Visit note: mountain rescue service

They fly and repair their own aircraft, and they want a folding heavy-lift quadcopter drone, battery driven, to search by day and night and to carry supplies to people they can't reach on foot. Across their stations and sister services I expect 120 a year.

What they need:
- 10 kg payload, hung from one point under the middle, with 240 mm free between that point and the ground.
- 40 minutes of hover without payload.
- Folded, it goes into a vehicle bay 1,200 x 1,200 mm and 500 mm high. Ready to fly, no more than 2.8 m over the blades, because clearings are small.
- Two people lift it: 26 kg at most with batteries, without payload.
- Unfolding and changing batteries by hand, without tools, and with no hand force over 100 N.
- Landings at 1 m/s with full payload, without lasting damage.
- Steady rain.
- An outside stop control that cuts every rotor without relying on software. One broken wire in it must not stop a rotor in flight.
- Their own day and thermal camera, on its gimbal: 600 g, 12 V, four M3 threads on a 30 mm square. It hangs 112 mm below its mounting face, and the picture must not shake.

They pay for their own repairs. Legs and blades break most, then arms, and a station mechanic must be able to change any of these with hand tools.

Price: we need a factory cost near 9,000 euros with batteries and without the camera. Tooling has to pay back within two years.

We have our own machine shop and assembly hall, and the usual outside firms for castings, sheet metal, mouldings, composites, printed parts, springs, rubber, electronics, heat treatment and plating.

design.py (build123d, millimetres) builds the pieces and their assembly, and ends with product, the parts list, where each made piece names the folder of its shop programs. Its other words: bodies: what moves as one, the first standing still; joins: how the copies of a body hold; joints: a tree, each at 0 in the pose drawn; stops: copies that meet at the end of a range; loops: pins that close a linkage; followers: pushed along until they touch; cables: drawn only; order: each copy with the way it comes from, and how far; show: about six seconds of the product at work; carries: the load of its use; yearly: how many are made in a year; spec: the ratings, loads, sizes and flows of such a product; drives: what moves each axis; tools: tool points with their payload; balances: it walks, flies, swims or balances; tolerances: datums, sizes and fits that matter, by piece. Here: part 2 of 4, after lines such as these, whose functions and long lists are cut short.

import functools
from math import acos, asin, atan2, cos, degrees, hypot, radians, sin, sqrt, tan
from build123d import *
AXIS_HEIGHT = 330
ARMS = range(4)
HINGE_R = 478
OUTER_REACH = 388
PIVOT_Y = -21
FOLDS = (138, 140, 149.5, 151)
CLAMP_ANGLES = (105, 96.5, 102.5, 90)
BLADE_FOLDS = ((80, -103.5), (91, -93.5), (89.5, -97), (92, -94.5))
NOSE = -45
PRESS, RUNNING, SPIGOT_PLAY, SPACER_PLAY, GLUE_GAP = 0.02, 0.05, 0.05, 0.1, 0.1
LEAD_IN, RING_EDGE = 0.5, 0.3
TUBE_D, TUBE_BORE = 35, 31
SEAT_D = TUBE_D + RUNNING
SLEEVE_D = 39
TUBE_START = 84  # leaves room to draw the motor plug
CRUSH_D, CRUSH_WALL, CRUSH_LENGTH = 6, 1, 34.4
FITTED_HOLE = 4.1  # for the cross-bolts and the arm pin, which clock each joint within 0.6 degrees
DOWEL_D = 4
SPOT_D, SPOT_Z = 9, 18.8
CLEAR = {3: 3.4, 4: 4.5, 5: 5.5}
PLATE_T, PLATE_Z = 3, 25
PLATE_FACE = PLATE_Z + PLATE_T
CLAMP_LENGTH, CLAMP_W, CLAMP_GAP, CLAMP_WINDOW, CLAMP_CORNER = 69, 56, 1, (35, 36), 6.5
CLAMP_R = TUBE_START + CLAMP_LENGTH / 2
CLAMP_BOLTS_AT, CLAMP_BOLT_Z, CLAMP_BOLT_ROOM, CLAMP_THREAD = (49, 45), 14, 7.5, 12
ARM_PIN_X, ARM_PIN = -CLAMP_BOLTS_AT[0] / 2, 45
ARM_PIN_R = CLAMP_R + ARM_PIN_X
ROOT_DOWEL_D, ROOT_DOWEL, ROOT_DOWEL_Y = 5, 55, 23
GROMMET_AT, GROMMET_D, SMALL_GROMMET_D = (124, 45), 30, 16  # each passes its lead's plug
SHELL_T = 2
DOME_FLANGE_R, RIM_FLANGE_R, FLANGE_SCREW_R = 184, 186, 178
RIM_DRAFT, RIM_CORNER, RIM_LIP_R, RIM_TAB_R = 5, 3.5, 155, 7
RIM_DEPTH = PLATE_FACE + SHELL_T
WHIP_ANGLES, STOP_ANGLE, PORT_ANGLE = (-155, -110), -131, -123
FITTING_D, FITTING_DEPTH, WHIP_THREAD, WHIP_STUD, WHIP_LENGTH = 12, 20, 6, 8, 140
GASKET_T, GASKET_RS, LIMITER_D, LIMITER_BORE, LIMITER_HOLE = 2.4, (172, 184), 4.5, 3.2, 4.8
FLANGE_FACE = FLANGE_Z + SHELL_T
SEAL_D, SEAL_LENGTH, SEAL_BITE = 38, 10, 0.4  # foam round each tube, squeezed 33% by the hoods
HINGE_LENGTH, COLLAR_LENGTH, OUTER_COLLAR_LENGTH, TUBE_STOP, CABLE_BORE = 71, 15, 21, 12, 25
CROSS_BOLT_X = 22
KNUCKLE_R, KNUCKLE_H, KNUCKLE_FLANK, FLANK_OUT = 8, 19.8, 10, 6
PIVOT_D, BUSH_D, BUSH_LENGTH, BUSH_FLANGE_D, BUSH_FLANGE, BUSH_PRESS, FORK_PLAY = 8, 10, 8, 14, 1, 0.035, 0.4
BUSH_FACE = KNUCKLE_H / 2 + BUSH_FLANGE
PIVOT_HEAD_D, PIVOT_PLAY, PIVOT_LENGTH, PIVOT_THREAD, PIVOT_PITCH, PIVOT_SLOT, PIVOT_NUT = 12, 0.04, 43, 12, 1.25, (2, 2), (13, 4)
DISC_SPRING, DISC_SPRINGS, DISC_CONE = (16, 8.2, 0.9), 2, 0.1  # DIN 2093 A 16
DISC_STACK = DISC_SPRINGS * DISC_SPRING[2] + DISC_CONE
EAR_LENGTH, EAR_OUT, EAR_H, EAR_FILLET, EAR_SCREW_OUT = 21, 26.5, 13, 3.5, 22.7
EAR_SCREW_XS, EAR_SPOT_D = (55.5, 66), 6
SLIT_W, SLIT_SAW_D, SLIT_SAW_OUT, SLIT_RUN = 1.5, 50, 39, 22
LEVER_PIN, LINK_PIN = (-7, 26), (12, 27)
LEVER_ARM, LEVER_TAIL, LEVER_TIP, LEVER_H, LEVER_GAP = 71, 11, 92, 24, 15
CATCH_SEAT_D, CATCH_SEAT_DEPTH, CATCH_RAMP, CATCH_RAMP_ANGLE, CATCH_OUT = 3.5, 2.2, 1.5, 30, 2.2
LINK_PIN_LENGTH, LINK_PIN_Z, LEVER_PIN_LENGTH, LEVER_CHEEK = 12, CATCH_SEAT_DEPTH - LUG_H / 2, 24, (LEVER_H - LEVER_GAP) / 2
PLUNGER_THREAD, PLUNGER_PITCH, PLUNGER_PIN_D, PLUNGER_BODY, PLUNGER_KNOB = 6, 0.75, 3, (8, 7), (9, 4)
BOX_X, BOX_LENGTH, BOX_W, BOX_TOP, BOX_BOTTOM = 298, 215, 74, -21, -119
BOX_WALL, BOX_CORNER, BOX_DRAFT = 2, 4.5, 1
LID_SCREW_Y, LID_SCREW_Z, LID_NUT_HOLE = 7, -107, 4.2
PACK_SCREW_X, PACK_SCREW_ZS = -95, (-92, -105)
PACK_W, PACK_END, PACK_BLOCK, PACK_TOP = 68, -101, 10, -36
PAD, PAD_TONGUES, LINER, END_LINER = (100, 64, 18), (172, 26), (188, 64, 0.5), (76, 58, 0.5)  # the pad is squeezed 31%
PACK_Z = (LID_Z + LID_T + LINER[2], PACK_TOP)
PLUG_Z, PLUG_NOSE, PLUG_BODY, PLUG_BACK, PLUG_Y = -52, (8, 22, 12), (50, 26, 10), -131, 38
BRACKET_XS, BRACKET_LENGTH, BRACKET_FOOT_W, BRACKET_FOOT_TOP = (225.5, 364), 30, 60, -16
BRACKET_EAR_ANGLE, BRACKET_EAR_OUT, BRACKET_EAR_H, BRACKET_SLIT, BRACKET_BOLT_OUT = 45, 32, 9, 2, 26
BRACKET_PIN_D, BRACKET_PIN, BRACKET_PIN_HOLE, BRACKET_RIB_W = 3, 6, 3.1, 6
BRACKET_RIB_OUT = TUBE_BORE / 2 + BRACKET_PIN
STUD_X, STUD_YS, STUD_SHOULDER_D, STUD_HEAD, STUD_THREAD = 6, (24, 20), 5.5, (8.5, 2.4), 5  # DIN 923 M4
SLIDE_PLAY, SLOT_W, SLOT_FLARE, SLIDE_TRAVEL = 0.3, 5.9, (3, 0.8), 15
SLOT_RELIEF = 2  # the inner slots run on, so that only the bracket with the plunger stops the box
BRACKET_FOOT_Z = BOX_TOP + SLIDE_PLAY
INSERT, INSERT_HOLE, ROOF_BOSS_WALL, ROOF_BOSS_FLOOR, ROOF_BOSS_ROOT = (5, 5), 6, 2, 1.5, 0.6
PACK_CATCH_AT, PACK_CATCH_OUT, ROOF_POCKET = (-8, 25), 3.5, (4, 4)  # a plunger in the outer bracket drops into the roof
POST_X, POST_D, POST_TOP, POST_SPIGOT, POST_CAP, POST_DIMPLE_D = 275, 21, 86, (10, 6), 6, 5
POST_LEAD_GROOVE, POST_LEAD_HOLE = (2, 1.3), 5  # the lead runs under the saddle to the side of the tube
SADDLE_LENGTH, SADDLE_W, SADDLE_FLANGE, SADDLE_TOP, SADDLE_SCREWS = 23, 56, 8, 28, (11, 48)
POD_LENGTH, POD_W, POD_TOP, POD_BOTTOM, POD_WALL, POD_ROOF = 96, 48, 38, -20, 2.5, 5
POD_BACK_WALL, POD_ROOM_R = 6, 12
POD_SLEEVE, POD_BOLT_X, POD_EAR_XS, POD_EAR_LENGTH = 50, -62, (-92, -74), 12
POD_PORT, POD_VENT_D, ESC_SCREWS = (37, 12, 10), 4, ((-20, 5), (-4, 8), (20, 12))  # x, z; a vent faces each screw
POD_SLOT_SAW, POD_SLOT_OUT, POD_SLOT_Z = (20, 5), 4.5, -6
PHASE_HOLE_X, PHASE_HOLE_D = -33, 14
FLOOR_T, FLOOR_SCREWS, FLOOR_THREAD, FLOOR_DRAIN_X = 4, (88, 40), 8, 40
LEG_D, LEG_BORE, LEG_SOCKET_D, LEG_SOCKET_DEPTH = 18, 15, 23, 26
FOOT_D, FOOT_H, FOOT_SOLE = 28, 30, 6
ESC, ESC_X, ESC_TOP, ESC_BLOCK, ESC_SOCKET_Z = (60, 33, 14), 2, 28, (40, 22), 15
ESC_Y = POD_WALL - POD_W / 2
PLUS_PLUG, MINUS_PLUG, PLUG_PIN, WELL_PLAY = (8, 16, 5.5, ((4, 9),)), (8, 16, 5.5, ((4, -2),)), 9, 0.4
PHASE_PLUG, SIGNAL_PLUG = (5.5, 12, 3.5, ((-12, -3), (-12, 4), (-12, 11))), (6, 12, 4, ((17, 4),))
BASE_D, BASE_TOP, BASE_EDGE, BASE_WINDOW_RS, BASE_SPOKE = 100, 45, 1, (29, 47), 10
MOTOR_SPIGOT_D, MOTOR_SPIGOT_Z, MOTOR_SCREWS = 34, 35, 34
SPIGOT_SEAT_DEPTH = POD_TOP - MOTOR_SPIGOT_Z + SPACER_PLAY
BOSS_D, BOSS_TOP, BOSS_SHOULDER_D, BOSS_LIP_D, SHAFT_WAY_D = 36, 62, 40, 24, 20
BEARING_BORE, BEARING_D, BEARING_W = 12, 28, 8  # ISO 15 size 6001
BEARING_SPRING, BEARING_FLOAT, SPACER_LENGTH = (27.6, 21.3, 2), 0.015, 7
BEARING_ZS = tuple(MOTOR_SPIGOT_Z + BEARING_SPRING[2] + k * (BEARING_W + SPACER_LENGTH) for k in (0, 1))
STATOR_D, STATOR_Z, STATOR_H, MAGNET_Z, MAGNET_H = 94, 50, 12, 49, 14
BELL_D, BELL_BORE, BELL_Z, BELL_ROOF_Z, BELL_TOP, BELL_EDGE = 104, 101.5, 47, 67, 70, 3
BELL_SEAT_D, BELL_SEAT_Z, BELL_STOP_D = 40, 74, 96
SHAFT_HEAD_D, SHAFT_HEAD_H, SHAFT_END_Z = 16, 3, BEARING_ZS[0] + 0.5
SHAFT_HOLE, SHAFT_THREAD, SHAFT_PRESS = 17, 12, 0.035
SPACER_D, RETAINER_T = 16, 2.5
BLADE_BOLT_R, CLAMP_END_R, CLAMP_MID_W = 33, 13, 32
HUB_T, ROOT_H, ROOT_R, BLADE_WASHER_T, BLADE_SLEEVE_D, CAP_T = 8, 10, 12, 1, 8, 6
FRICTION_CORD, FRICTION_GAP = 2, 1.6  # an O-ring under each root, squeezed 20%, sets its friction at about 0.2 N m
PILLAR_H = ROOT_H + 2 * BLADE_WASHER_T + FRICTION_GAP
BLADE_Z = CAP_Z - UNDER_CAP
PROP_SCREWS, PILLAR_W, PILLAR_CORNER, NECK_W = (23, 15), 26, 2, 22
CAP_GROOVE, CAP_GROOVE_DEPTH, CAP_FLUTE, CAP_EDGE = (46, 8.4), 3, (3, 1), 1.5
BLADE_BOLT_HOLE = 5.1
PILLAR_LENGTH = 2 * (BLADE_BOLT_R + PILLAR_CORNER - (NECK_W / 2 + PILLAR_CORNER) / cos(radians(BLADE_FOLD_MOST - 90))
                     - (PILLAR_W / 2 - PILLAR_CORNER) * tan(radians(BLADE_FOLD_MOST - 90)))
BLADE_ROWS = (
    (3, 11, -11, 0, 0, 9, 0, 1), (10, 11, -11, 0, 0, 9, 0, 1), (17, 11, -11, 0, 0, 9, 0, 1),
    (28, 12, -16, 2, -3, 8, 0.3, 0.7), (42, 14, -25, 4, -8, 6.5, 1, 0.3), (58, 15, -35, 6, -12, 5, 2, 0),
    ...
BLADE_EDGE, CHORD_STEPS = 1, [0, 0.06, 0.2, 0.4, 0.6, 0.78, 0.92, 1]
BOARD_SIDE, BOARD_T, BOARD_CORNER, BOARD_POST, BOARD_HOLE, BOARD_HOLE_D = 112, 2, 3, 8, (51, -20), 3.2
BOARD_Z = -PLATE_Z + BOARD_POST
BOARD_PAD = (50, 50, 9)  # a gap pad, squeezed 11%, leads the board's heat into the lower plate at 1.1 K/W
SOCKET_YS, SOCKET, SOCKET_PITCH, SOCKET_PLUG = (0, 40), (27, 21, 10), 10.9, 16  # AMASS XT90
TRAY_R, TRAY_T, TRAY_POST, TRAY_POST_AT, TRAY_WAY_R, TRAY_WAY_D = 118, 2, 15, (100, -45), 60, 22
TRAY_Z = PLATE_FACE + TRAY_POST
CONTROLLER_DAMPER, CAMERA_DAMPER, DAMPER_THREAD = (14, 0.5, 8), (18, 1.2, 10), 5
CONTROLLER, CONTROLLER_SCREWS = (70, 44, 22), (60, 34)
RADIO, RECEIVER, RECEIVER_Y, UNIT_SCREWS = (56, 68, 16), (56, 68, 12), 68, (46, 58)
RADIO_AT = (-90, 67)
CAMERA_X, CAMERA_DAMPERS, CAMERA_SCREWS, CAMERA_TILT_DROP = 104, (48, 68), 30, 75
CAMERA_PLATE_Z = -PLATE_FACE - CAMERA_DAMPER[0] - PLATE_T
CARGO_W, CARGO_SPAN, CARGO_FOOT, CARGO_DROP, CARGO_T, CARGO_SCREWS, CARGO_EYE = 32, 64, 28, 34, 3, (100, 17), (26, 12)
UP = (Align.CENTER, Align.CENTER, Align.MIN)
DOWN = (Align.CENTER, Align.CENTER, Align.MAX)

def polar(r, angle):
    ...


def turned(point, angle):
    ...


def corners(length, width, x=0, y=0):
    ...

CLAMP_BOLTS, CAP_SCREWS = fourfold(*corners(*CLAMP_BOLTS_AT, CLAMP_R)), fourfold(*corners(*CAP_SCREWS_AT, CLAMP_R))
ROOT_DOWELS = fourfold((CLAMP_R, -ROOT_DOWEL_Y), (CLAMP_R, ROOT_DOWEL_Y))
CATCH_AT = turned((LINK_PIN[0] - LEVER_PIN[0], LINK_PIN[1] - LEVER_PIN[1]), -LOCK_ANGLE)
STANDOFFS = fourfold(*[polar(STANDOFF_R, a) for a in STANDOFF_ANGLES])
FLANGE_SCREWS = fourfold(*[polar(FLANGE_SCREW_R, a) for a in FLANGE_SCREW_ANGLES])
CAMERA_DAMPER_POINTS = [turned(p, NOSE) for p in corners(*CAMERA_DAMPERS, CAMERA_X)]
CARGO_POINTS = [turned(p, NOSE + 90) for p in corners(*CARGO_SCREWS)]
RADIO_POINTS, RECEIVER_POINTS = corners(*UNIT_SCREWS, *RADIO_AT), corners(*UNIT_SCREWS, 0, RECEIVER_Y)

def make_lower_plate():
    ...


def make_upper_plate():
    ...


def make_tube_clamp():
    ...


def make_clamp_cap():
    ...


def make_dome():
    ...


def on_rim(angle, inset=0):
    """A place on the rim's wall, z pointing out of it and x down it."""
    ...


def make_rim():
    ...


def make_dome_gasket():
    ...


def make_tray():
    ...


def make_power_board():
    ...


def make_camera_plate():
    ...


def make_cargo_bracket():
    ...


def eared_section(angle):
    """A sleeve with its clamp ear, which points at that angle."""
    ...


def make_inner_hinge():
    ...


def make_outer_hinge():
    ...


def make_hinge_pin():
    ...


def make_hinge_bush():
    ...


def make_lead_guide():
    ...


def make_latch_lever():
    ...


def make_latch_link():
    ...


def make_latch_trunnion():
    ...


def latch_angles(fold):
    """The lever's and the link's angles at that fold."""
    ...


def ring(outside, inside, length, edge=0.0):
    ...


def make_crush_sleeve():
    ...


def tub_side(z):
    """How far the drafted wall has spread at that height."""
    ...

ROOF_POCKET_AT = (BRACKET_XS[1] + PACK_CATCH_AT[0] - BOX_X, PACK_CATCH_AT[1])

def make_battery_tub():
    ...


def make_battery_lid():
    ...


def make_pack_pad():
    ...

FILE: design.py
def make_pack_liner():
    with BuildPart() as liner:  # one insulates the cells from the lid, one covers their top
        with BuildSketch():
            RectangleRounded(*LINER[:2], 4)
        extrude(amount=LINER[2])
    return liner.part


def make_end_liner():
    with BuildPart() as liner:  # keeps the tips of the outer lid screws off the cells
        with BuildSketch():
            RectangleRounded(*END_LINER[:2], 4)
        extrude(amount=END_LINER[2])
    return liner.part


def bracket_section():
    """The extruded profile; it is slit after sawing."""
    with BuildSketch() as section:
        Circle(SLEEVE_D / 2)
        with Locations((0, BRACKET_FOOT_Z)):
            Rectangle(BRACKET_FOOT_W, BRACKET_FOOT_TOP - BRACKET_FOOT_Z, align=(Align.CENTER, Align.MIN))
        Rectangle(BRACKET_EAR_OUT, BRACKET_EAR_H, rotation=BRACKET_EAR_ANGLE, align=(Align.MIN, Align.CENTER))
        fillet([v for v in section.vertices() if abs(v.Y) > 1], 1.5)
        root = BRACKET_RIB_W / 2 + BRACKET_RIB_OUT - TUBE_D / 2
        Polygon((TUBE_D / 2, -root), (BRACKET_RIB_OUT, -BRACKET_RIB_W / 2), (BRACKET_RIB_OUT, BRACKET_RIB_W / 2), (TUBE_D / 2, root), align=None)
        Circle(SEAT_D / 2, mode=Mode.SUBTRACT)
    return section.sketch


BRACKET_BOLT = Rot(BRACKET_EAR_ANGLE, 0, 0) * Pos(0, BRACKET_BOLT_OUT, 0)
BRACKET_RIB = Pos(0, BRACKET_RIB_OUT, 0) * Rot(-90, 0, 0)


def slotted_bracket(way, stud_y, relief=0):
    """A slit clamp whose foot takes two studs, in slots that open along way * x."""
    section, end = bracket_section(), BRACKET_LENGTH / 2
    with BuildPart() as bracket:
        with BuildSketch(Plane.YZ):
            add(section)
        extrude(amount=end, both=True)
        with Locations(BRACKET_BOLT):
            Box(BRACKET_LENGTH, BRACKET_BOLT_OUT, BRACKET_SLIT, mode=Mode.SUBTRACT)
            Cylinder(CLEAR[4] / 2, BRACKET_EAR_H + 1, mode=Mode.SUBTRACT)
        with Locations(BRACKET_RIB):
            CounterSinkHole((BRACKET_PIN_D - PRESS) / 2, BRACKET_PIN_D / 2 + RING_EDGE, BRACKET_PIN, 90)
        with BuildSketch(Plane.XY.offset(BRACKET_FOOT_Z)):
            with Locations([(way * end, s * stud_y) for s in (-1, 1)]):
                SlotOverall(2 * (end - STUD_X + relief) + STUD_SHOULDER_D, SLOT_W)
                run, mouth = SLOT_FLARE[0], SLOT_W / 2 + SLOT_FLARE[1]
                Polygon((-run, -SLOT_W / 2), (0, -mouth), (run, -SLOT_W / 2), (run, SLOT_W / 2), (0, mouth), (-run, SLOT_W / 2), align=None)
        extrude(amount=BRACKET_FOOT_TOP - BRACKET_FOOT_Z, mode=Mode.SUBTRACT)
    return bracket.part


def make_box_bracket():
    return slotted_bracket(1, STUD_YS[0], SLOT_RELIEF)


def make_latch_bracket():
    slotted = slotted_bracket(-1, STUD_YS[1])
    with BuildPart() as bracket:  # the outer one; it is fitted with its ear to the other side
        add(slotted)
        with Locations((*turned(PACK_CATCH_AT, 180), BRACKET_FOOT_Z)):
            Cylinder(PLUNGER_THREAD / 2, BRACKET_FOOT_TOP - BRACKET_FOOT_Z, align=UP, mode=Mode.SUBTRACT)
    return bracket.part


def saddle_half(hole_d):
    with BuildPart() as half:
        with BuildSketch(Plane.YZ) as section:
            Circle(SLEEVE_D / 2 + 0.5)
            RectangleRounded(SADDLE_W, 2 * SADDLE_FLANGE, 2)
            Circle(TUBE_D / 2, mode=Mode.SUBTRACT)
            with Locations((0, CLAMP_GAP / 2)):
                Rectangle(SADDLE_W, 30, align=(Align.CENTER, Align.MIN), mode=Mode.INTERSECT)
        extrude(amount=SADDLE_LENGTH / 2, both=True)
        with Locations(corners(*SADDLE_SCREWS)):
            Cylinder(hole_d / 2, SADDLE_FLANGE + 1, align=UP, mode=Mode.SUBTRACT)
    return half.part


def make_antenna_strap():
    return saddle_half(2.3)


def make_antenna_saddle():
    half = saddle_half(CLEAR[3])
    with BuildPart() as saddle:
        with BuildSketch(Plane.XY.offset(SADDLE_TOP)):
            Circle(POST_D / 2 + 0.5)
        extrude(amount=-16)
        add(half)
        Cylinder(TUBE_D / 2, 40, rotation=(0, 90, 0), mode=Mode.SUBTRACT)
        Cylinder(POST_SPIGOT[0] / 2 + GLUE_GAP, SADDLE_TOP, align=UP, mode=Mode.SUBTRACT)
        with BuildSketch(Plane.YZ):
            Circle(TUBE_D / 2 + POST_LEAD_GROOVE[1])
            Rectangle(SLEEVE_D, SLEEVE_D, align=Align.MIN, mode=Mode.INTERSECT)
        extrude(amount=POST_LEAD_GROOVE[0] / 2, both=True, mode=Mode.SUBTRACT)
    return saddle.part


# ---------------------------------------------------------------- Pod and motor
POD_BACK = -POD_LENGTH / 2
POD_END = POD_BACK - POD_SLEEVE
POD_ROOM_X = (POD_BACK_WALL - POD_WALL) / 2


def make_pod():
    ear = eared_section(-90)
    with BuildPart() as pod:
        with BuildSketch(Plane.XY.offset(POD_BOTTOM)) as plan:
            Rectangle(POD_LENGTH, POD_W)
            fillet(plan.vertices().group_by(Axis.X)[-1], 2)
        extrude(amount=POD_TOP - POD_BOTTOM)
        with BuildSketch(Plane.YZ.offset(POD_END)):
            Circle(SLEEVE_D / 2)
        extrude(amount=POD_SLEEVE)
        with BuildSketch(Plane.YZ.offset(POD_END)):
            add(ear)
        extrude(amount=POD_EAR_XS[1] - POD_END + POD_EAR_LENGTH / 2)
        with BuildSketch(Plane.XY.offset(POD_BOTTOM)):  # room for the speed controller
            with Locations((POD_ROOM_X, 0)):
                RectangleRounded(POD_LENGTH - POD_WALL - POD_BACK_WALL, POD_W - 2 * POD_WALL, POD_ROOM_R)
        extrude(amount=POD_TOP - POD_BOTTOM - POD_ROOF, mode=Mode.SUBTRACT)
        with BuildSketch(Plane.YZ.offset(POD_END)):
            Circle(SEAT_D / 2)
        extrude(amount=POD_SLEEVE, mode=Mode.SUBTRACT)
        with BuildSketch(Plane.YZ.offset(POD_END + LEAD_IN)):
            Circle(SEAT_D / 2)
        extrude(amount=-2 * LEAD_IN, taper=-45, mode=Mode.SUBTRACT)
        with BuildSketch(Plane.YZ.offset(POD_END)):
            Circle(CABLE_BORE / 2)
        extrude(amount=-POD_END, mode=Mode.SUBTRACT)
        with BuildSketch(Plane.XZ):  # clamp slit
            with Locations((POD_END, -SLIT_SAW_OUT)):
                SlotCenterToCenter(2 * SLIT_RUN, SLIT_SAW_D)
        extrude(amount=SLIT_W / 2, both=True, mode=Mode.SUBTRACT)
        with Locations(Plane.XZ):  # across the pod: cross-bolt, clamp screws, the controller's screws, vents
            with Locations((POD_BOLT_X, 0)):
                Cylinder(FITTED_HOLE / 2, 50, mode=Mode.SUBTRACT)
            with Locations((POD_BOLT_X, 0, SPOT_Z), (POD_BOLT_X, 0, -SPOT_Z - 5)):
                Cylinder(SPOT_D / 2, 5, align=UP, mode=Mode.SUBTRACT)
            with Locations([(x, -EAR_SCREW_OUT) for x in POD_EAR_XS]):
                Cylinder(CLEAR[3] / 2, 10, align=UP, mode=Mode.SUBTRACT)
                Cylinder(1.5, 10, align=DOWN, mode=Mode.SUBTRACT)
            with Locations([(x, -EAR_SCREW_OUT, EAR_H / 2) for x in POD_EAR_XS]):
                Cylinder(EAR_SPOT_D / 2, 15, align=UP, mode=Mode.SUBTRACT)
            with Locations(POD_PORT[:2]):
                Cylinder(POD_PORT[2] / 2, POD_W, mode=Mode.SUBTRACT)
            with Locations(*ESC_SCREWS):
                Cylinder(CLEAR[3] / 2, POD_W, align=UP, mode=Mode.SUBTRACT)
                Cylinder(POD_VENT_D / 2, POD_W, align=DOWN, mode=Mode.SUBTRACT)
        with Locations((POD_LENGTH / 2 + POD_SLOT_OUT, 0, POD_SLOT_Z)):  # vent slot in the end wall
            Cylinder(POD_SLOT_SAW[0] / 2, POD_SLOT_SAW[1], mode=Mode.SUBTRACT)
        with Locations((0, 0, POD_TOP)):  # motor face
            CounterBoreHole(SHAFT_WAY_D / 2, MOTOR_SPIGOT_D / 2, SPIGOT_SEAT_DEPTH, depth=10)
            with Locations(corners(MOTOR_SCREWS, MOTOR_SCREWS)):
                Hole(CLEAR[4] / 2, depth=POD_ROOF)
            with Locations((PHASE_HOLE_X, 0)):
                Hole(PHASE_HOLE_D / 2, depth=POD_ROOF)
        with Locations([(x, y, POD_BOTTOM) for x, y in corners(*FLOOR_SCREWS)]):
            Cylinder(1.5, FLOOR_THREAD, align=UP, mode=Mode.SUBTRACT)
            Cylinder(1.25, FLOOR_THREAD + 2, align=UP, mode=Mode.SUBTRACT)
    return pod.part


def make_pod_floor():
    with BuildPart() as floor:
        with BuildSketch():
            RectangleRounded(POD_LENGTH, POD_W, 2)
            with Locations(corners(*FLOOR_SCREWS) + [(FLOOR_DRAIN_X, 0)]):
                Circle(CLEAR[3] / 2, mode=Mode.SUBTRACT)
        extrude(amount=-FLOOR_T)
        with BuildSketch(Plane.XY.offset(-FLOOR_T)):
            Circle(LEG_SOCKET_D / 2)
            Circle((LEG_D + GLUE_GAP) / 2, mode=Mode.SUBTRACT)
        extrude(amount=-LEG_SOCKET_DEPTH)
        chamfer(floor.edges().group_by(Axis.Z)[0], LEAD_IN)
    return floor.part


def make_motor_base():
    with BuildPart() as base:
        with BuildSketch(Plane.XZ):
            seat, slip, lip = (BEARING_D - PRESS) / 2, (BEARING_D + BEARING_FLOAT) / 2, BEARING_ZS[1] + BEARING_W
            spigot, boss, low = (MOTOR_SPIGOT_D - SPIGOT_PLAY) / 2, (BOSS_D - SPIGOT_PLAY) / 2, MOTOR_SPIGOT_Z
            Polygon((seat, BEARING_ZS[1] - 1), (slip, BEARING_ZS[1] - 2), (slip, low + LEAD_IN), (slip + LEAD_IN, low), (spigot - LEAD_IN, low), (spigot, low + LEAD_IN), (spigot, POD_TOP),
                    (BASE_D / 2 - BASE_EDGE, POD_TOP), (BASE_D / 2, POD_TOP + BASE_EDGE), (BASE_D / 2, BASE_TOP), (BOSS_SHOULDER_D / 2, BASE_TOP), (BOSS_SHOULDER_D / 2, STATOR_Z), (boss, STATOR_Z),
                    (boss, BOSS_TOP - LEAD_IN), (boss - LEAD_IN, BOSS_TOP), (BOSS_LIP_D / 2, BOSS_TOP), (BOSS_LIP_D / 2, lip), (seat, lip), align=None)
        revolve(axis=Axis.Z)
        with BuildSketch() as windows:
            Circle(BASE_WINDOW_RS[1])
            Circle(BASE_WINDOW_RS[0], mode=Mode.SUBTRACT)
            for angle in (-45, 45):
                Rectangle(BASE_D, BASE_SPOKE, rotation=angle, mode=Mode.SUBTRACT)
            fillet([v for v in windows.vertices() if abs(v.Y) > 1], 5.5)
            with Locations(corners(MOTOR_SCREWS, MOTOR_SCREWS)):
                Circle(2)
        extrude(amount=BASE_TOP, mode=Mode.SUBTRACT)
    return base.part


def make_motor_bell():
    with BuildPart() as bell:
        with BuildSketch(Plane.XZ):
            r, bore, shaft, stop = BELL_D / 2, BELL_BORE / 2, (BEARING_BORE - SHAFT_PRESS) / 2, MAGNET_Z + MAGNET_H
            Polygon((shaft, BELL_ROOF_Z), (BELL_STOP_D / 2, BELL_ROOF_Z), (BELL_STOP_D / 2, stop), (bore, stop), (bore, BELL_Z + LEAD_IN), (bore + LEAD_IN, BELL_Z), (r, BELL_Z),
                    (r, BELL_TOP - BELL_EDGE), (r - BELL_EDGE, BELL_TOP), (BELL_SEAT_D / 2, BELL_TOP), (BELL_SEAT_D / 2, BELL_SEAT_Z), (shaft + LEAD_IN, BELL_SEAT_Z),
                    (shaft, BELL_SEAT_Z - LEAD_IN), align=None)
        revolve(axis=Axis.Z)
        with Locations([(x, y, BELL_SEAT_Z) for x, y in corners(*PROP_SCREWS)]):
            Hole(2, depth=BELL_SEAT_Z - BELL_ROOF_Z)
    return bell.part


def make_motor_shaft():
    with BuildPart() as shaft:
        with BuildSketch(Plane.XZ):
            r, head, top, end = BEARING_BORE / 2, (SHAFT_HEAD_D - SPIGOT_PLAY) / 2, BELL_SEAT_Z + SHAFT_HEAD_H, SHAFT_END_Z
            Polygon((2.5, end), (r - LEAD_IN, end), (r, end + LEAD_IN), (r, BELL_SEAT_Z), (head, BELL_SEAT_Z), (head, top - LEAD_IN), (head - LEAD_IN, top), (0, top),
                    (0, end + SHAFT_HOLE), (2.1, end + SHAFT_HOLE - 2.1 * tan(radians(20))), (2.1, end + SHAFT_THREAD), (2.5, end + SHAFT_THREAD), align=None)
        revolve(axis=Axis.Z)
    return shaft.part


def make_inner_spacer():
    return ring(SPACER_D, BEARING_BORE + SPACER_PLAY, SPACER_LENGTH, RING_EDGE)


def make_shaft_retainer():
    return ring(SPACER_D, CLEAR[5], RETAINER_T, RING_EDGE)


# ---------------------------------------------------------------- Propeller
def clamp_outline():
    """The oblong of hub and cap: round ends joined by two flat arcs."""
    rise = CLAMP_MID_W / 2 - CLAMP_END_R
    drop = (BLADE_BOLT_R ** 2 - rise ** 2) / (2 * rise)
    x, y = polar(CLAMP_END_R, degrees(atan2(drop, BLADE_BOLT_R)))
    with BuildSketch() as outline:
        with BuildLine():
            for s in (-1, 1):
                ThreePointArc((s * (BLADE_BOLT_R + x), -s * y), (s * (BLADE_BOLT_R + CLAMP_END_R), 0), (s * (BLADE_BOLT_R + x), s * y))
                ThreePointArc((s * (BLADE_BOLT_R + x), s * y), (0, s * CLAMP_MID_W / 2), (-s * (BLADE_BOLT_R + x), s * y))
        make_face()
    return outline.sketch


BLADE_BOLTS = [(BLADE_BOLT_R, 0), (-BLADE_BOLT_R, 0)]


def make_propeller_hub():
    outline = clamp_outline()
    with BuildPart() as hub:
        extrude(outline, amount=HUB_T)
        with BuildSketch():
            RectangleRounded(PILLAR_LENGTH, PILLAR_W, PILLAR_CORNER)
        extrude(amount=HUB_T + PILLAR_H)
        for points, d in ((corners(*PROP_SCREWS), CLEAR[4]), (BLADE_BOLTS, 5), ([(0, 0)], SHAFT_HEAD_D)):
            with Locations(points):
                Cylinder(d / 2, HUB_T + PILLAR_H, align=UP, mode=Mode.SUBTRACT)
        Cone(SHAFT_HEAD_D / 2 + LEAD_IN, SHAFT_HEAD_D / 2, LEAD_IN, align=UP, mode=Mode.SUBTRACT)
    return hub.part


def make_propeller_cap():
    outline = clamp_outline()
    with BuildPart() as cap:
        extrude(outline, amount=CAP_T)
        chamfer(cap.edges().group_by(Axis.Z)[-1], CAP_EDGE)
        with BuildSketch(Plane.XY.offset(CAP_T)):
            with Locations([(0, s * PROP_SCREWS[1] / 2) for s in (-1, 1)]):
                SlotOverall(*CAP_GROOVE)
        extrude(amount=-CAP_GROOVE_DEPTH, mode=Mode.SUBTRACT)
        with BuildSketch(Plane.XY.offset(CAP_T)):
            SlotOverall(CAP_GROOVE[0], CAP_FLUTE[0])
        extrude(amount=-CAP_FLUTE[1], mode=Mode.SUBTRACT)
        for points, d in ((corners(*PROP_SCREWS), CLEAR[4]), (BLADE_BOLTS, BLADE_BOLT_HOLE)):
            with Locations(points):
                Cylinder(d / 2, CAP_T, align=UP, mode=Mode.SUBTRACT)
    return cap.part


def make_blade_sleeve():
    return ring(BLADE_SLEEVE_D, BLADE_BOLT_HOLE, PILLAR_H, RING_EDGE)


# ---------------------------------------------------------------- Bought pieces
def blade_section(row):
    """Points of a section from trailing to leading edge: y, height of the camber line, half thickness."""
    _, lead, trail, lead_z, trail_z, thick, camber, full = row
    points = []
    for s in CHORD_STEPS:
        foil = sin(radians(180 * s ** 1.8)) ** 0.7 if 0 < s < 1 else 0
        neck = (1 - abs(2 * s - 1) ** 2.5) ** 0.6
        half = BLADE_EDGE / 2 + (thick - BLADE_EDGE) / 2 * (full * neck + (1 - full) * foil)
        points.append((trail + s * (lead - BLADE_EDGE / 2 - trail), trail_z + s * (lead_z - trail_z) + 4 * camber * s * (1 - s), half))
    return points


@functools.cache
def blade_body():
    """A blade of a 30 x 12 inch propeller that turns anticlockwise from above; x runs from its bolt to its tip. Eye and neck are solid."""
    with BuildPart() as blade:  # 2.2 kN at 4,100 rpm makes 48 MPa in the eye and 34 in the neck, a third of what the material bears
        for row in BLADE_ROWS:
            points = blade_section(row)
            upper, lower = [(y, z + h) for y, z, h in points], [(y, z - h) for y, z, h in points]
            with BuildSketch(Plane.YZ.offset(row[0])):
                with BuildLine():
                    add(Edge.make_spline(upper, parameters=CHORD_STEPS))
                    ThreePointArc(upper[-1], (row[1] - BLADE_EDGE / 4, row[3]), lower[-1])
                    add(Edge.make_spline(lower, parameters=CHORD_STEPS))
                    Line(lower[0], upper[0])
                make_face()
        loft()
        with BuildSketch(Plane.XZ):  # root eye, drafted from the parting
            Polygon((0, -ROOT_H / 2), (ROOT_R - 0.2, -ROOT_H / 2), (ROOT_R, 0), (ROOT_R - 0.2, ROOT_H / 2), (0, ROOT_H / 2), align=None)
        revolve(axis=Axis.Z)
        Hole(BLADE_SLEEVE_D / 2 + 0.1)
    return blade.part


def mirrored_blade():
    with BuildPart() as blade:
        add(blade_body())
        mirror(about=Plane.XZ, mode=Mode.REPLACE)
    return blade.part


def lathed(*points):
    with BuildPart() as part:
        with BuildSketch(Plane.XZ):
            Polygon(*points, align=None)
        revolve(axis=Axis.Z)
    return part.part


@functools.cache
def screw(kind, d, length):
    """ISO 4762 cap screws, ISO 7380 button heads and pan-head tapping screws."""
    head, high = {"cap": {3: (5.5, 3), 4: (7, 4), 5: (8.5, 5)}, "button": {3: (5.7, 1.65), 4: (7.6, 2.2), 5: (9.5, 2.75)}, "tapping": {2.9: (5.5, 2.4)}}[kind][d]
    crown = [(head / 2, 0.9 * high), (0.45 * head, high)] if kind == "cap" else [(head / 2, 0.15 * high), (0.45 * head, 0.4 * high), (0.27 * head, high)]
    tip = [(0.3, -length), (d / 2, 2.3 - length)] if kind == "tapping" else [(0.38 * d, -length), (d / 2, 0.12 * d - length)]
    with BuildPart() as part:
        add(lathed((0, -length), *tip, (d / 2, 0), (head / 2, 0), *crown, (0, high)))
        with BuildSketch(Plane.XY.offset(high)):
            RegularPolygon(0.4 * d if kind == "cap" else 0.3 * d, 6, major_radius=False)
        extrude(amount=-0.55 * high, mode=Mode.SUBTRACT)
    return part.part


@functools.cache
def nut(d, flats, high, collar=0.0):
    with BuildPart() as part:
        with BuildSketch():
            RegularPolygon(flats / 2, 6, major_radius=False)
        extrude(amount=high)
        if collar:
            Cylinder(0.45 * flats, high + collar, align=UP)
        Cylinder(d / 2, high + collar, align=UP, mode=Mode.SUBTRACT)
    return part.part


def post(high):
    """An M3 hexagon post with a 5 mm stud below and a tapped hole above."""
    with BuildPart() as part:
        with BuildSketch():
            RegularPolygon(2.75, 6, major_radius=False)
        extrude(amount=high)
        Cylinder(1.5, 5, align=DOWN)
        with Locations((0, 0, high)):
            Hole(1.5, depth=7)
    return part.part


def flanged(fastener, outside, inside, thick):
    """A screw or nut with a flange on the face that bears."""
    with BuildPart() as part:
        add([fastener, ring(outside, inside, thick)])
    return part.part


def ball_mount(d, wall, cap):
    """A hollow rubber ball between two metal caps: an M3 stud below, a tapped hole above."""
    with BuildPart() as mount:
        with BuildSketch(Plane.XZ):
            with Locations((0, d / 2)):
                Circle(d / 2)
                Circle(d / 2 - wall, mode=Mode.SUBTRACT)
            thick = (d - sqrt(d ** 2 - cap ** 2)) / 2 + wall
            with Locations((0, thick / 2), (0, d - thick / 2)):
                Rectangle(cap, thick)
            with Locations((0, d)):
                Rectangle(5, DAMPER_THREAD, align=(Align.CENTER, Align.MAX))
                Rectangle(3, 2 * DAMPER_THREAD, mode=Mode.SUBTRACT)
            Rectangle(3, DAMPER_THREAD, align=(Align.CENTER, Align.MAX))
            Rectangle(d, 4 * d, align=(Align.MIN, Align.CENTER), mode=Mode.INTERSECT)
        revolve(axis=Axis.Z)
    return mount.part


def dowel(length, d=DOWEL_D):
    r = d / 2
    return lathed((0, 0), (r - 0.4, 0), (r, 0.4), (r, length - 0.4), (r - 0.4, length), (0, length))


def disc_springs():
    outside, inside, _ = DISC_SPRING
    return lathed((outside / 2, 0), (inside / 2, -DISC_CONE), (inside / 2, -DISC_STACK), (outside / 2, DISC_CONE - DISC_STACK))


def plunger_body(wall):
    """An index plunger's body, seated on z = 0, with its thread through a wall below."""
    with BuildPart() as body:
        with BuildSketch():
            RegularPolygon(PLUNGER_BODY[0] / 2, 6, major_radius=False)
        extrude(amount=PLUNGER_BODY[1])
        Cylinder(PLUNGER_THREAD / 2, wall, align=DOWN)
        Hole((PLUNGER_PIN_D + RUNNING) / 2)
    return body.part


def plunger_pin(wall, out):
    """Its sprung pin, which stands out below the wall, and the knob that pulls it."""
    r, knob, low, top, tip = PLUNGER_PIN_D / 2, PLUNGER_KNOB[0] / 2, PLUNGER_BODY[1], PLUNGER_BODY[1] + PLUNGER_KNOB[1], -wall - out
    return lathed((0, tip), (r - 0.8, tip), (r, tip + 0.8), (r, low), (knob - 2, low), (knob, top - 2), (knob, top - 0.8), (knob - 0.8, top), (0, top))


def pack_stud():
    """A slotted shoulder screw, seated on z = 0."""
    r, head, under = STUD_SHOULDER_D / 2, STUD_HEAD[0] / 2, BRACKET_FOOT_TOP - BOX_TOP
    with BuildPart() as stud:
        add(lathed((0, -STUD_THREAD), (1.5, -STUD_THREAD), (2, 0.5 - STUD_THREAD), (2, 0), (r, 0), (r, under), (head, under), (head, under + STUD_HEAD[1] - 0.8),
                   (head - 0.8, under + STUD_HEAD[1]), (0, under + STUD_HEAD[1])))
        with Locations((0, 0, under + STUD_HEAD[1])):
            Box(1.2, STUD_HEAD[0], 1.2, align=DOWN, mode=Mode.SUBTRACT)
    return stud.part


def carbon_tube(length, holes):
    """holes: x, diameter, and the turn about the tube from upright, and whether through both walls."""
    with BuildPart() as tube:
        with BuildSketch(Plane.YZ):
            Circle(TUBE_D / 2)
            Circle(TUBE_BORE / 2, mode=Mode.SUBTRACT)
        extrude(amount=length)
        for x, d, turn, through in holes:
            with Locations(Pos(x, 0, 0) * Rot(turn, 0, 0)):
                Cylinder(d / 2, TUBE_D + 2, align=Align.CENTER if through else UP, mode=Mode.SUBTRACT)
    return tube.part


def inner_tube():
    holes = [(ARM_PIN_R, CRUSH_D + GLUE_GAP, 0, True), (HINGE_R - CROSS_BOLT_X, CRUSH_D + GLUE_GAP, 0, True), (POST_X, POST_LEAD_HOLE, -90, False),
             (BRACKET_XS[0], BRACKET_PIN_HOLE, -90, False), (BRACKET_XS[1], BRACKET_PIN_HOLE, 90, False)]
    return carbon_tube(HINGE_R - TUBE_STOP - TUBE_START, [(r - TUBE_START, *hole) for r, *hole in holes])


def outer_tube():
    return carbon_tube(OUTER_REACH + POD_BACK - TUBE_STOP, [(CROSS_BOLT_X - TUBE_STOP, CRUSH_D + GLUE_GAP, 0, True), (OUTER_REACH + POD_BOLT_X - TUBE_STOP, CRUSH_D + GLUE_GAP, 90, True)])


def stator():
    """36 wound teeth on a spoked holder, bonded on the base's boss."""
    with BuildPart() as part:
        with BuildSketch():
            Circle(STATOR_D / 2)
            with PolarLocations(41.5, 36, start_angle=5):
                Rectangle(13, 1.6, mode=Mode.SUBTRACT)
            Circle(32, mode=Mode.SUBTRACT)
            Circle(21)
            with PolarLocations(26.5, 6, start_angle=30):
                Rectangle(13, 4)
            Circle(BOSS_D / 2, mode=Mode.SUBTRACT)
        extrude(amount=STATOR_H)
        with Locations((0, 0, STATOR_H / 2)), PolarLocations(40.5, 36):
            Box(8, 5.6, STATOR_H + 6)
    return part.part


def magnet_ring():
    with BuildPart() as part:
        with BuildSketch():
            Circle(BELL_BORE / 2 - 0.04)
            Circle(STATOR_D / 2 + 0.5, mode=Mode.SUBTRACT)
            with PolarLocations(STATOR_D / 2 + 0.5, 42):
                Rectangle(3, 1.2, mode=Mode.SUBTRACT)
        extrude(amount=MAGNET_H)
    return part.part


def finned_unit(size, holes, fins):
    """A closed electronic unit on z = 0, with M3 holes below and ribs on top."""
    with BuildPart() as unit:
        with BuildSketch():
            RectangleRounded(*size[:2], 3)
        extrude(amount=size[2])
        with Locations((0, 0, size[2])), GridLocations(6, 1, fins, 1):
            Box(3, size[1] / 2, 3, mode=Mode.SUBTRACT)
        with Locations(holes):
            Cylinder(1.5, 7, align=UP, mode=Mode.SUBTRACT)
    return unit.part

def speed_controller():
    """In the pod's own axes: a slab on the side wall, and a block of sockets that face down."""
    with BuildPart() as part:
        with BuildSketch(Plane.XZ.offset(-ESC_Y)):
            with Locations((ESC_X, ESC_TOP - ESC[1] / 2)):
                RectangleRounded(*ESC[:2], 3)
        extrude(amount=-ESC[2])
        with Locations((ESC_X, ESC_Y + ESC[2], ESC_SOCKET_Z)):
            Box(*ESC_BLOCK, ESC_TOP - ESC_SOCKET_Z, align=(Align.CENTER, Align.MIN, Align.MIN))
        with BuildSketch(Plane.XZ.offset(-ESC_Y)):
            with Locations(*ESC_SCREWS):
                Circle(1.5)
        extrude(amount=-7, mode=Mode.SUBTRACT)
        with BuildSketch(Plane.XY.offset(ESC_SOCKET_Z)):
            for _, _, pin, places in (MINUS_PLUG, PHASE_PLUG, SIGNAL_PLUG):
                with Locations(*places):
                    Circle(pin / 2)
            with Locations(*PLUS_PLUG[3]):
                Circle((PLUS_PLUG[0] + WELL_PLAY) / 2)
                Circle(PLUS_PLUG[2] / 2, mode=Mode.SUBTRACT)
        extrude(amount=PLUG_PIN + 1, mode=Mode.SUBTRACT)
    return part.part


def round_plug(d, length, pin, _):
    return lathed((0, -length), (d / 2 - 0.5, -length), (d / 2, 2 - length), (d / 2, 0), (pin / 2 + PRESS, 0), (pin / 2 + PRESS, PLUG_PIN - 0.8), (pin / 2 - 0.8, PLUG_PIN), (0, PLUG_PIN))


def shrouded_plug(d, length, pin, _):
    bore, end = pin / 2 - PRESS, PLUG_PIN + 1
    return lathed((0, -length), (d / 2 - 0.5, -length), (d / 2, 2 - length), (d / 2, end), (bore + LEAD_IN, end), (bore, end - LEAD_IN), (bore, -1), (0, -1))


def post_antenna():
    """A round radome on its spigot; the cap has a seam and a dimple."""
    r, spigot, top = POST_D / 2, POST_SPIGOT[0] / 2, POST_TOP - SADDLE_TOP
    return lathed((0, -POST_SPIGOT[1]), (spigot, -POST_SPIGOT[1]), (spigot, 0), (r, 0), (r, top - POST_CAP - 0.5), (r - 0.5, top - POST_CAP), (r, top - POST_CAP + 0.5),
                  (r, top - 1.5), (r - 1.5, top), (POST_DIMPLE_D / 2, top), (0, top - 1))


def pack_side(z):
    return BOX_W / 2 - BOX_WALL + tub_side(z) - 0.05


def cell_pack():
    """Twelve pouch cells in a sealed wrap; monitor, switch, fuse and socket are potted in a block at the inner end."""
    low, high = PACK_Z
    with BuildPart() as pack:
        with BuildSketch(Plane.XY.offset(low)):
            with Locations((PACK_BLOCK / 2, 0)):
                RectangleRounded(-2 * PACK_END - PACK_BLOCK, PACK_W, 3)
        extrude(amount=high - low)
        with BuildSketch(Plane.YZ.offset(PACK_END)):
            Polygon((-pack_side(low + 4), low + 4), (PACK_W / 2, low + 4), (PACK_W / 2, high), (-pack_side(high), high), align=None)
        extrude(amount=PACK_BLOCK + 3)
        with BuildSketch(Plane.XZ.offset(-PLUG_Y)):
            with Locations((PACK_SCREW_X, PLUG_Z)):
                RectangleRounded(*PLUG_NOSE[:2], 2)
        extrude(amount=PLUG_NOSE[2], mode=Mode.SUBTRACT)
        with Locations([(PACK_SCREW_X, -pack_side(z), z) for z in PACK_SCREW_ZS]):
            Cylinder(1.5, 16, rotation=(90, 0, 0), mode=Mode.SUBTRACT)
    return pack.part


def plug(width, high, body, nose):
    """A keyed two-pole plug: its nose points along +x from the origin."""
    with BuildPart() as part:
        with BuildSketch(Plane.YZ):
            RectangleRounded(width, high, 2.5)
        extrude(amount=-body)
        with BuildSketch(Plane.YZ):
            RectangleRounded(width - 2 + 2 * PRESS, high - 2 + 2 * PRESS, 2)
        extrude(amount=nose)
    return part.part


def angled_plug():
    """The pack's plug, in the box's own axes; its leads leave toward the hub."""
    with BuildPart() as part:
        with BuildSketch(Plane.XZ.offset(-PLUG_Y)):
            with Locations((PLUG_BACK + PLUG_BODY[0] / 2, PLUG_Z)):
                RectangleRounded(*PLUG_BODY[:2], 3)
        extrude(amount=-PLUG_BODY[2])
        with BuildSketch(Plane.XZ.offset(-PLUG_Y)):
            with Locations((PACK_SCREW_X, PLUG_Z)):
                RectangleRounded(PLUG_NOSE[0] + 2 * PRESS, PLUG_NOSE[1] + 2 * PRESS, 2)
        extrude(amount=PLUG_NOSE[2])
    return part.part


def board_socket():
    with BuildPart() as part:
        Box(*SOCKET, align=(Align.MAX, Align.CENTER, Align.CENTER))
        with BuildSketch(Plane.YZ):
            RectangleRounded(SOCKET[1] - 2, SOCKET[2] - 2, 2)
        extrude(amount=-8, mode=Mode.SUBTRACT)
    return part.part


def grommet(hole):
    r, bore, lip, thick = hole / 2, hole / 2 - 3, hole / 2 + 1.5, 2.5
    return lathed((bore, -thick), (lip, -thick), (lip, 0), (r, 0), (r, PLATE_T), (lip, PLATE_T), (lip, PLATE_T + thick), (bore, PLATE_T + thick))


def whip_antenna():
    """A bulkhead stud along -z, an elbow, and the whip along x."""
    with BuildPart() as part:
        add(lathed((0, -WHIP_STUD), (WHIP_THREAD / 2, -WHIP_STUD), (WHIP_THREAD / 2, 0), (6, 0), (6, 4), (8, 7), (8, 19), (5, 22), (0, 22)))
        with Locations(Pos(0, 0, 14) * Rot(0, 90 - RIM_DRAFT, 0)):
            add(lathed((0, 0), (4.5, 0), (4.5, WHIP_LENGTH / 2), (2, WHIP_LENGTH - 1), (0, WHIP_LENGTH)))
    return part.part


def rim_fitting(head):
    r = FITTING_D / 2
    return lathed((0, -FITTING_DEPTH), (r - 1, -FITTING_DEPTH), (r - 1, -8), (r, -8), (r, 0), (8.5, 0), (8.5, 4), (7, 4), (7, head - 6), (8.5, head - 6), (8.5, head - 1), (7.5, head), (0, head))


def gimbal_base():
    with BuildPart() as part:
        Cylinder(28, 22, align=DOWN)
        with Locations(corners(CAMERA_SCREWS, CAMERA_SCREWS)):
            Hole(1.5, depth=7)
        with Locations((0, 0, -22)):
            Cylinder(10, 8, align=UP, mode=Mode.SUBTRACT)
    return part.part


def gimbal_yoke():
    with BuildPart() as part:
        with BuildSketch(Plane.XZ):
            with Locations((0, -CAMERA_TILT_DROP)):
                Circle(20)
            with Locations((0, -22.5)):
                Rectangle(40, CAMERA_TILT_DROP - 22.5, align=(Align.CENTER, Align.MAX))
        extrude(amount=42, both=True)
        with Locations((0, 0, -34)):
            Box(50, 61, 80, align=DOWN, mode=Mode.SUBTRACT)
        with Locations((0, 0, -22.5)):
            Cylinder(9.95, 8, align=UP)
        with Locations((0, 0, -CAMERA_TILT_DROP)):
            Cylinder(8, 72, rotation=(90, 0, 0), mode=Mode.SUBTRACT)
    return part.part


def camera_head():
    with BuildPart() as part:
        Cylinder(37, 60, rotation=(90, 0, 0))
        fillet(part.edges().filter_by(GeomType.CIRCLE), 8)
        Cylinder(7.95, 71, rotation=(90, 0, 0))
        for y, r in ((-11, 11), (13, 8)):  # daylight and thermal windows
            with Locations(Pos(33, y, 0) * Rot(0, 90, 0)):
                Cylinder(r, 10, align=UP, mode=Mode.SUBTRACT)
    return part.part


# ---------------------------------------------------------------- Places
HUB = Pos(0, 0, AXIS_HEIGHT)
FRONT = HUB * Rot(0, 0, NOSE)
ARM = [HUB * Rot(0, 0, 90 * i) for i in ARMS]
HINGE = [a * Pos(HINGE_R, 0, 0) for a in ARM]
OUTER = [HINGE[i] * Pos(0, PIVOT_Y) * Rot(0, 0, -FOLDS[i]) * Pos(0, -PIVOT_Y) for i in ARMS]
LEVER = [HINGE[i] * Pos(*LEVER_PIN) * Rot(0, 0, latch_angles(FOLDS[i])[0]) for i in ARMS]
LINK = [LEVER[i] * Pos(LEVER_ARM, 0) * Rot(0, 0, latch_angles(FOLDS[i])[1] - latch_angles(FOLDS[i])[0]) for i in ARMS]
CATCH = [p * Pos(*CATCH_AT, -LEVER_H / 2) * Rot(180, 0, 0) for p in LEVER]
BOX = [a * Pos(BOX_X, 0, 0) for a in ARM]
BRACKET = [a * Pos(x, 0, 0) * Rot(0, 0, 180 * k) for a in ARM for k, x in enumerate(BRACKET_XS)]
PACK_CATCH = [b * Pos(*ROOF_POCKET_AT, BRACKET_FOOT_TOP) for b in BOX]
POST = [a * Pos(POST_X, 0, 0) for a in ARM]
POD = [o * Pos(OUTER_REACH, 0, 0) for o in OUTER]
ROTOR = [POD[i] * Rot(0, 0, CLAMP_ANGLES[i]) for i in ARMS]
BLADE = [[ROTOR[i] * Rot(0, 0, 180 * k) * Pos(BLADE_BOLT_R, 0, BLADE_Z) * Rot(0, 0, BLADE_FOLDS[i][k]) for k in (0, 1)] for i in ARMS]
BLADES = [b for pair in BLADE for b in pair]
CROSS = [p for i in ARMS for p in (HINGE[i] * Pos(-CROSS_BOLT_X, 0), OUTER[i] * Pos(CROSS_BOLT_X, 0), POD[i] * Pos(POD_BOLT_X, 0) * Rot(90, 0, 0))]
CRUSH = [p for i in ARMS for p in (ARM[i] * Pos(ARM_PIN_R, 0), *CROSS[3 * i:3 * i + 3])]
EAR_SCREWS = [p * Pos(0, -EAR_SCREW_OUT, EAR_H / 2) for i in ARMS for p in (
    *[HINGE[i] * Pos(-x, 0) for x in EAR_SCREW_XS], *[OUTER[i] * Pos(x, 0) for x in EAR_SCREW_XS], *[POD[i] * Pos(x, 0) * Rot(90, 0, 0) for x in POD_EAR_XS])]
SOCKETS = [a * Pos(BOARD_SIDE / 2, y, BOARD_Z + BOARD_T + SOCKET[2] / 2) for a in ARM for y in SOCKET_YS]
ESC_SOCKETS = lambda kind: [p * Pos(x, y, ESC_SOCKET_Z) for p in POD for x, y in kind[3]]
GIMBAL = FRONT * Pos(CAMERA_X, 0, CAMERA_PLATE_Z)
TRAY_TOP = TRAY_Z + TRAY_T
CONTROLLER_Z = TRAY_TOP + CONTROLLER_DAMPER[0]
LEG_TOP = POD_BOTTOM - FLOOR_T
LEG_LENGTH = AXIS_HEIGHT + LEG_TOP - FOOT_SOLE
FLIP = Rot(180, 0, 0)
CW_ARMS, CCW_ARMS = (0, 2), (1, 3)

if __name__ == "__main__":
    tube_clamp, clamp_cap, crush_sleeve, gasket = make_tube_clamp(), make_clamp_cap(), make_crush_sleeve(), make_dome_gasket()
    inner_hinge, outer_hinge, hinge_pin, bush, guide = make_inner_hinge(), make_outer_hinge(), make_hinge_pin(), make_hinge_bush(), make_lead_guide()
    lever, link, trunnion = make_latch_lever(), make_latch_link(), make_latch_trunnion()
    tub, lid, pad, bracket, latch_bracket = make_battery_tub(), make_battery_lid(), make_pack_pad(), make_box_bracket(), make_latch_bracket()
    liner, pod, pod_floor, motor_base, bell, shaft = make_pack_liner(), make_pod(), make_pod_floor(), make_motor_base(), make_motor_bell(), make_motor_shaft()
    inner_spacer, retainer, saddle, strap = make_inner_spacer(), make_shaft_retainer(), make_antenna_saddle(), make_antenna_strap()
    prop_hub, prop_cap, blade_sleeve, blade_cw, blade_ccw = make_propeller_hub(), make_propeller_cap(), make_blade_sleeve(), mirrored_blade(), blade_body()
    tube_in, tube_out, leg, pack, windings, magnets = inner_tube(), outer_tube(), ring(LEG_D, LEG_BORE, LEG_LENGTH), cell_pack(), stator(), magnet_ring()
    foot = lathed((0, 0), (FOOT_D / 2 - 4, 0), (FOOT_D / 2 - 1, 2), (FOOT_D / 2, 5), (FOOT_D / 2, 12), (FOOT_D / 2 - 1, 13), (FOOT_D / 2 - 1, FOOT_H - 2),
                  (FOOT_D / 2 - 3, FOOT_H), (LEG_D / 2 - 0.2, FOOT_H), (LEG_D / 2 - 0.2, FOOT_SOLE), (0, FOOT_SOLE))
    foot_t, stud, insert, springs = BRACKET_FOOT_TOP - BRACKET_FOOT_Z, pack_stud(), lathed((2, 0), (2, -INSERT[1]), (INSERT[0] / 2, -INSERT[1]), (INSERT[0] / 2, 0)), disc_springs()
    catch, catch_pin, pack_catch, pack_catch_pin = plunger_body(LEVER_CHEEK), plunger_pin(LEVER_CHEEK, CATCH_OUT), plunger_body(foot_t), plunger_pin(foot_t, PACK_CATCH_OUT)
    antenna, damper, camera_damper = post_antenna(), ball_mount(*CONTROLLER_DAMPER), ball_mount(*CAMERA_DAMPER)
    clinch_nut = lathed((2, -0.9), (2.7, -0.9), (2.7, 0), (3.95, 0), (3.95, 2), (2, 2))
    lid_nut, end_liner = lathed((1.5, -0.9), (LID_NUT_HOLE / 2, -0.9), (LID_NUT_HOLE / 2, 0), (3.15, 0), (3.15, 1.5), (1.5, 1.5)), make_end_liner()
    friction_ring = Torus((BLADE_SLEEVE_D + FRICTION_CORD) / 2, FRICTION_CORD / 2)
    esc, plus_plug, minus_plug, phase_plug, signal_plug = speed_controller(), shrouded_plug(*PLUS_PLUG), round_plug(*MINUS_PLUG), round_plug(*PHASE_PLUG), round_plug(*SIGNAL_PLUG)
    bearing_spring = ring(*BEARING_SPRING[:2], BEARING_SPRING[2] + SPACER_PLAY)
    inner_ring, outer_ring, blade_washer = ring(17.1, BEARING_BORE, BEARING_W), ring(BEARING_D, 17.3, BEARING_W), ring(22, BLADE_SLEEVE_D + 0.2, BLADE_WASHER_T)
    battery_plug, board_plug, socket = angled_plug(), plug(SOCKET[1], SOCKET[2], SOCKET_PLUG, 8), board_socket()
    standoff, board_post, tray_post, big_grommet, whip = nut(3, 5.5, 2 * PLATE_Z), post(BOARD_POST), post(TRAY_POST), grommet(GROMMET_D), whip_antenna()
    root_dowel, bracket_pin = dowel(ROOT_DOWEL, ROOT_DOWEL_D), dowel(BRACKET_PIN, BRACKET_PIN_D)
    arm_pin, lever_pin, link_pin, m4_nut = dowel(ARM_PIN), dowel(LEVER_PIN_LENGTH), dowel(LINK_PIN_LENGTH), nut(4, 7, 3.2, 1.8)
    dome_screw, dome_nut, limiter = flanged(screw("button", 3, 12), 6.9, 4, 0.7), flanged(nut(3, 5.5, 2.8, 1.6), 7.6, 4, 0.7), ring(LIMITER_D, LIMITER_BORE, 2 * FLANGE_FACE)

    assembly = Compound(children=[
        HUB * Pos(0, 0, -PLATE_FACE) * make_lower_plate(),  # Lower plate-1
        HUB * Pos(0, 0, PLATE_Z) * make_upper_plate(),  # Upper plate-1
        HUB * make_dome(),  # Dome-1
        HUB * make_rim(),  # Rim-1
        *[a * Pos(0, 0, -GASKET_T / 2) * gasket for a in ARM],  # Dome gasket
        *[HUB * Pos(x, y, -FLANGE_FACE) * limiter for x, y in FLANGE_SCREWS],  # Flange sleeve
        *[HUB * Pos(x, y, FLANGE_FACE) * dome_screw for x, y in FLANGE_SCREWS],  # Dome screw
        *[HUB * Pos(x, y, -FLANGE_FACE) * FLIP * dome_nut for x, y in FLANGE_SCREWS],  # Dome nut
        *[a * Pos(CLAMP_R, 0, 0) * FLIP * tube_clamp for a in ARM],  # Tube clamp
        *[a * Pos(CLAMP_R, 0, 0) * clamp_cap for a in ARM],  # Clamp cap
        *[HUB * Pos(x, y, -ROOT_DOWEL / 2) * root_dowel for x, y in ROOT_DOWELS],  # Root dowel
        *[a * Pos(ARM_PIN_R, 0, -ARM_PIN / 2) * arm_pin for a in ARM],  # Arm pin
        *[HUB * Pos(x, y, CLAMP_BOLT_Z) * screw("cap", 4, 25) for x, y in CLAMP_BOLTS],  # Clamp bolt
        *[HUB * Pos(x, y, -PLATE_FACE) * FLIP * screw("cap", 4, 10) for x, y in CLAMP_BOLTS],  # Lower plate screw, thread lock
        *[HUB * Pos(x, y, PLATE_FACE) * screw("cap", 4, 10) for x, y in CAP_SCREWS],  # Upper plate screw, thread lock
        *[HUB * Pos(x, y, -PLATE_Z) * standoff for x, y in STANDOFFS],  # Standoff
        *[HUB * Pos(x, y, -RIM_DEPTH) * FLIP * screw("button", 3, 10) for x, y in STANDOFFS],  # Rim screw, nylon patch
        *[HUB * Pos(x, y, PLATE_FACE) * screw("button", 3, 8) for x, y in STANDOFFS],  # Standoff screw, thread lock
        *[a * Pos(*GROMMET_AT, -PLATE_FACE) * big_grommet for a in ARM],  # Battery lead grommet
        FRONT * Pos(CAMERA_X, 0, -PLATE_FACE) * grommet(SMALL_GROMMET_D),  # Camera lead grommet-1
        HUB * Rot(0, 0, NOSE + 90) * Pos(0, 0, -PLATE_FACE) * make_cargo_bracket(),  # Cargo bracket-1
        *[HUB * Pos(x, y, -PLATE_Z) * clinch_nut for x, y in CARGO_POINTS],  # Clinch nut
        *[HUB * Pos(x, y, -PLATE_FACE - CARGO_T) * FLIP * screw("button", 4, 8) for x, y in CARGO_POINTS],  # Cargo screw, thread lock
        HUB * Pos(0, 0, -PLATE_Z) * Box(*BOARD_PAD, align=UP),  # Thermal pad-1
        HUB * Pos(0, 0, BOARD_Z) * make_power_board(),  # Power board-1
        *[a * Pos(*BOARD_HOLE, -PLATE_Z) * board_post for a in ARM],  # Board post
        *[a * Pos(*BOARD_HOLE, BOARD_Z + BOARD_T) * screw("button", 3, 8) for a in ARM],  # Board screw
        *[p * socket for p in SOCKETS],  # Board socket
        *[p * Rot(0, 0, 180) * board_plug for p in SOCKETS],  # Board plug
        FRONT * Pos(0, 0, TRAY_Z) * make_tray(),  # Avionics tray-1
        *[a * Pos(*TRAY_POST_AT, PLATE_FACE) * tray_post for a in ARM],  # Tray post
        *[a * Pos(*TRAY_POST_AT, TRAY_TOP) * screw("button", 3, 8) for a in ARM],  # Tray screw, thread lock
        FRONT * Pos(0, 0, CONTROLLER_Z) * finned_unit(CONTROLLER, corners(*CONTROLLER_SCREWS), 3),  # Flight controller-1
        *[FRONT * Pos(x, y, CONTROLLER_Z) * FLIP * damper for x, y in corners(*CONTROLLER_SCREWS)],  # Controller damper
        *[FRONT * Pos(x, y, TRAY_Z) * FLIP * screw("button", 3, 6) for x, y in corners(*CONTROLLER_SCREWS)],  # Damper screw, thread lock
        HUB * Pos(*RADIO_AT, -PLATE_Z) * finned_unit(RADIO, corners(*UNIT_SCREWS), 5),  # Radio-1
        *[HUB * Pos(x, y, -PLATE_FACE) * FLIP * screw("button", 3, 8) for x, y in RADIO_POINTS],  # Radio screw, thread lock
        FRONT * Pos(0, RECEIVER_Y, TRAY_TOP) * finned_unit(RECEIVER, corners(*UNIT_SCREWS), 1),  # Satellite receiver-1
        *[FRONT * Pos(x, y, TRAY_Z) * FLIP * screw("button", 3, 8) for x, y in RECEIVER_POINTS],  # Receiver screw, thread lock
        *[HUB * on_rim(a) * whip for a in WHIP_ANGLES],  # Whip antenna
        *[HUB * on_rim(a, SHELL_T + 0.1) * FLIP * nut(WHIP_THREAD, 10, 3) for a in WHIP_ANGLES],  # Whip nut
        HUB * on_rim(STOP_ANGLE) * rim_fitting(21),  # Stop switch-1
        HUB * on_rim(PORT_ANGLE) * rim_fitting(19),  # Service port-1
        *[HUB * on_rim(a, SHELL_T + 0.2) * FLIP * nut(FITTING_D, 15, 2.5) for a in (STOP_ANGLE, PORT_ANGLE)],  # Panel nut
        FRONT * Pos(0, 0, CAMERA_PLATE_Z) * make_camera_plate(),  # Camera plate-1
        *[HUB * Pos(x, y, -PLATE_FACE) * FLIP * camera_damper for x, y in CAMERA_DAMPER_POINTS],  # Camera damper
        *[HUB * Pos(x, y, CAMERA_PLATE_Z) * FLIP * screw("button", 3, 6) for x, y in CAMERA_DAMPER_POINTS],  # Camera plate screw, thread lock
        GIMBAL * gimbal_base(),  # Gimbal base-1
        GIMBAL * gimbal_yoke(),  # Gimbal yoke-1
        GIMBAL * Pos(0, 0, -CAMERA_TILT_DROP) * camera_head(),  # Camera head-1
        *[GIMBAL * Pos(x, y, PLATE_T) * screw("button", 3, 8) for x, y in corners(CAMERA_SCREWS, CAMERA_SCREWS)],  # Gimbal screw, thread lock

        *[a * Pos(TUBE_START, 0, 0) * tube_in for a in ARM],  # Inner tube
        *[o * Pos(TUBE_STOP, 0, 0) * tube_out for o in OUTER],  # Outer tube
        *[a * Pos(FLANGE_SCREW_R - SEAL_LENGTH / 2, 0, 0) * Rot(0, 90, 0) * ring(SEAL_D, TUBE_D, SEAL_LENGTH) for a in ARM],  # Tube seal
        *[p * Pos(0, 0, -CRUSH_LENGTH / 2) * crush_sleeve for p in CRUSH],  # Crush sleeve
        *[p * Pos(0, 0, SPOT_Z) * screw("button", 4, 45) for p in CROSS],  # Cross bolt
        *[p * Pos(0, 0, -SPOT_Z) * FLIP * m4_nut for p in CROSS],  # Cross bolt nut
        *[p * screw("cap", 3, 12) for p in EAR_SCREWS],  # Sleeve screw, thread lock
        *[h * inner_hinge for h in HINGE],  # Inner hinge half
        *[o * outer_hinge for o in OUTER],  # Outer hinge half
        *[o * Pos(0, PIVOT_Y) * Rot(turn, 0, 0) * Pos(0, 0, KNUCKLE_H / 2) * bush for o in OUTER for turn in (0, 180)],  # Hinge bush
        *[h * Pos(0, PIVOT_Y, BUSH_FACE) * hinge_pin for h in HINGE],  # Hinge pin
        *[h * Pos(0, PIVOT_Y, -SLEEVE_D / 2) * springs for h in HINGE],  # Hinge spring
        *[h * Pos(0, PIVOT_Y, -SLEEVE_D / 2 - DISC_STACK - PIVOT_NUT[1] * k) * FLIP * nut(PIVOT_D, *PIVOT_NUT) for h in HINGE for k in (0, 1)],  # Hinge lock nut
        *[p * guide for i in ARMS for p in (HINGE[i] * Pos(-TUBE_STOP, 0) * Rot(0, 90, 0), OUTER[i] * Pos(TUBE_STOP, 0) * Rot(0, -90, 0))],  # Lead guide
        *[p * lever for p in LEVER],  # Latch lever
        *[p * link for p in LINK],  # Latch link
        *[p * trunnion for p in LINK],  # Latch trunnion
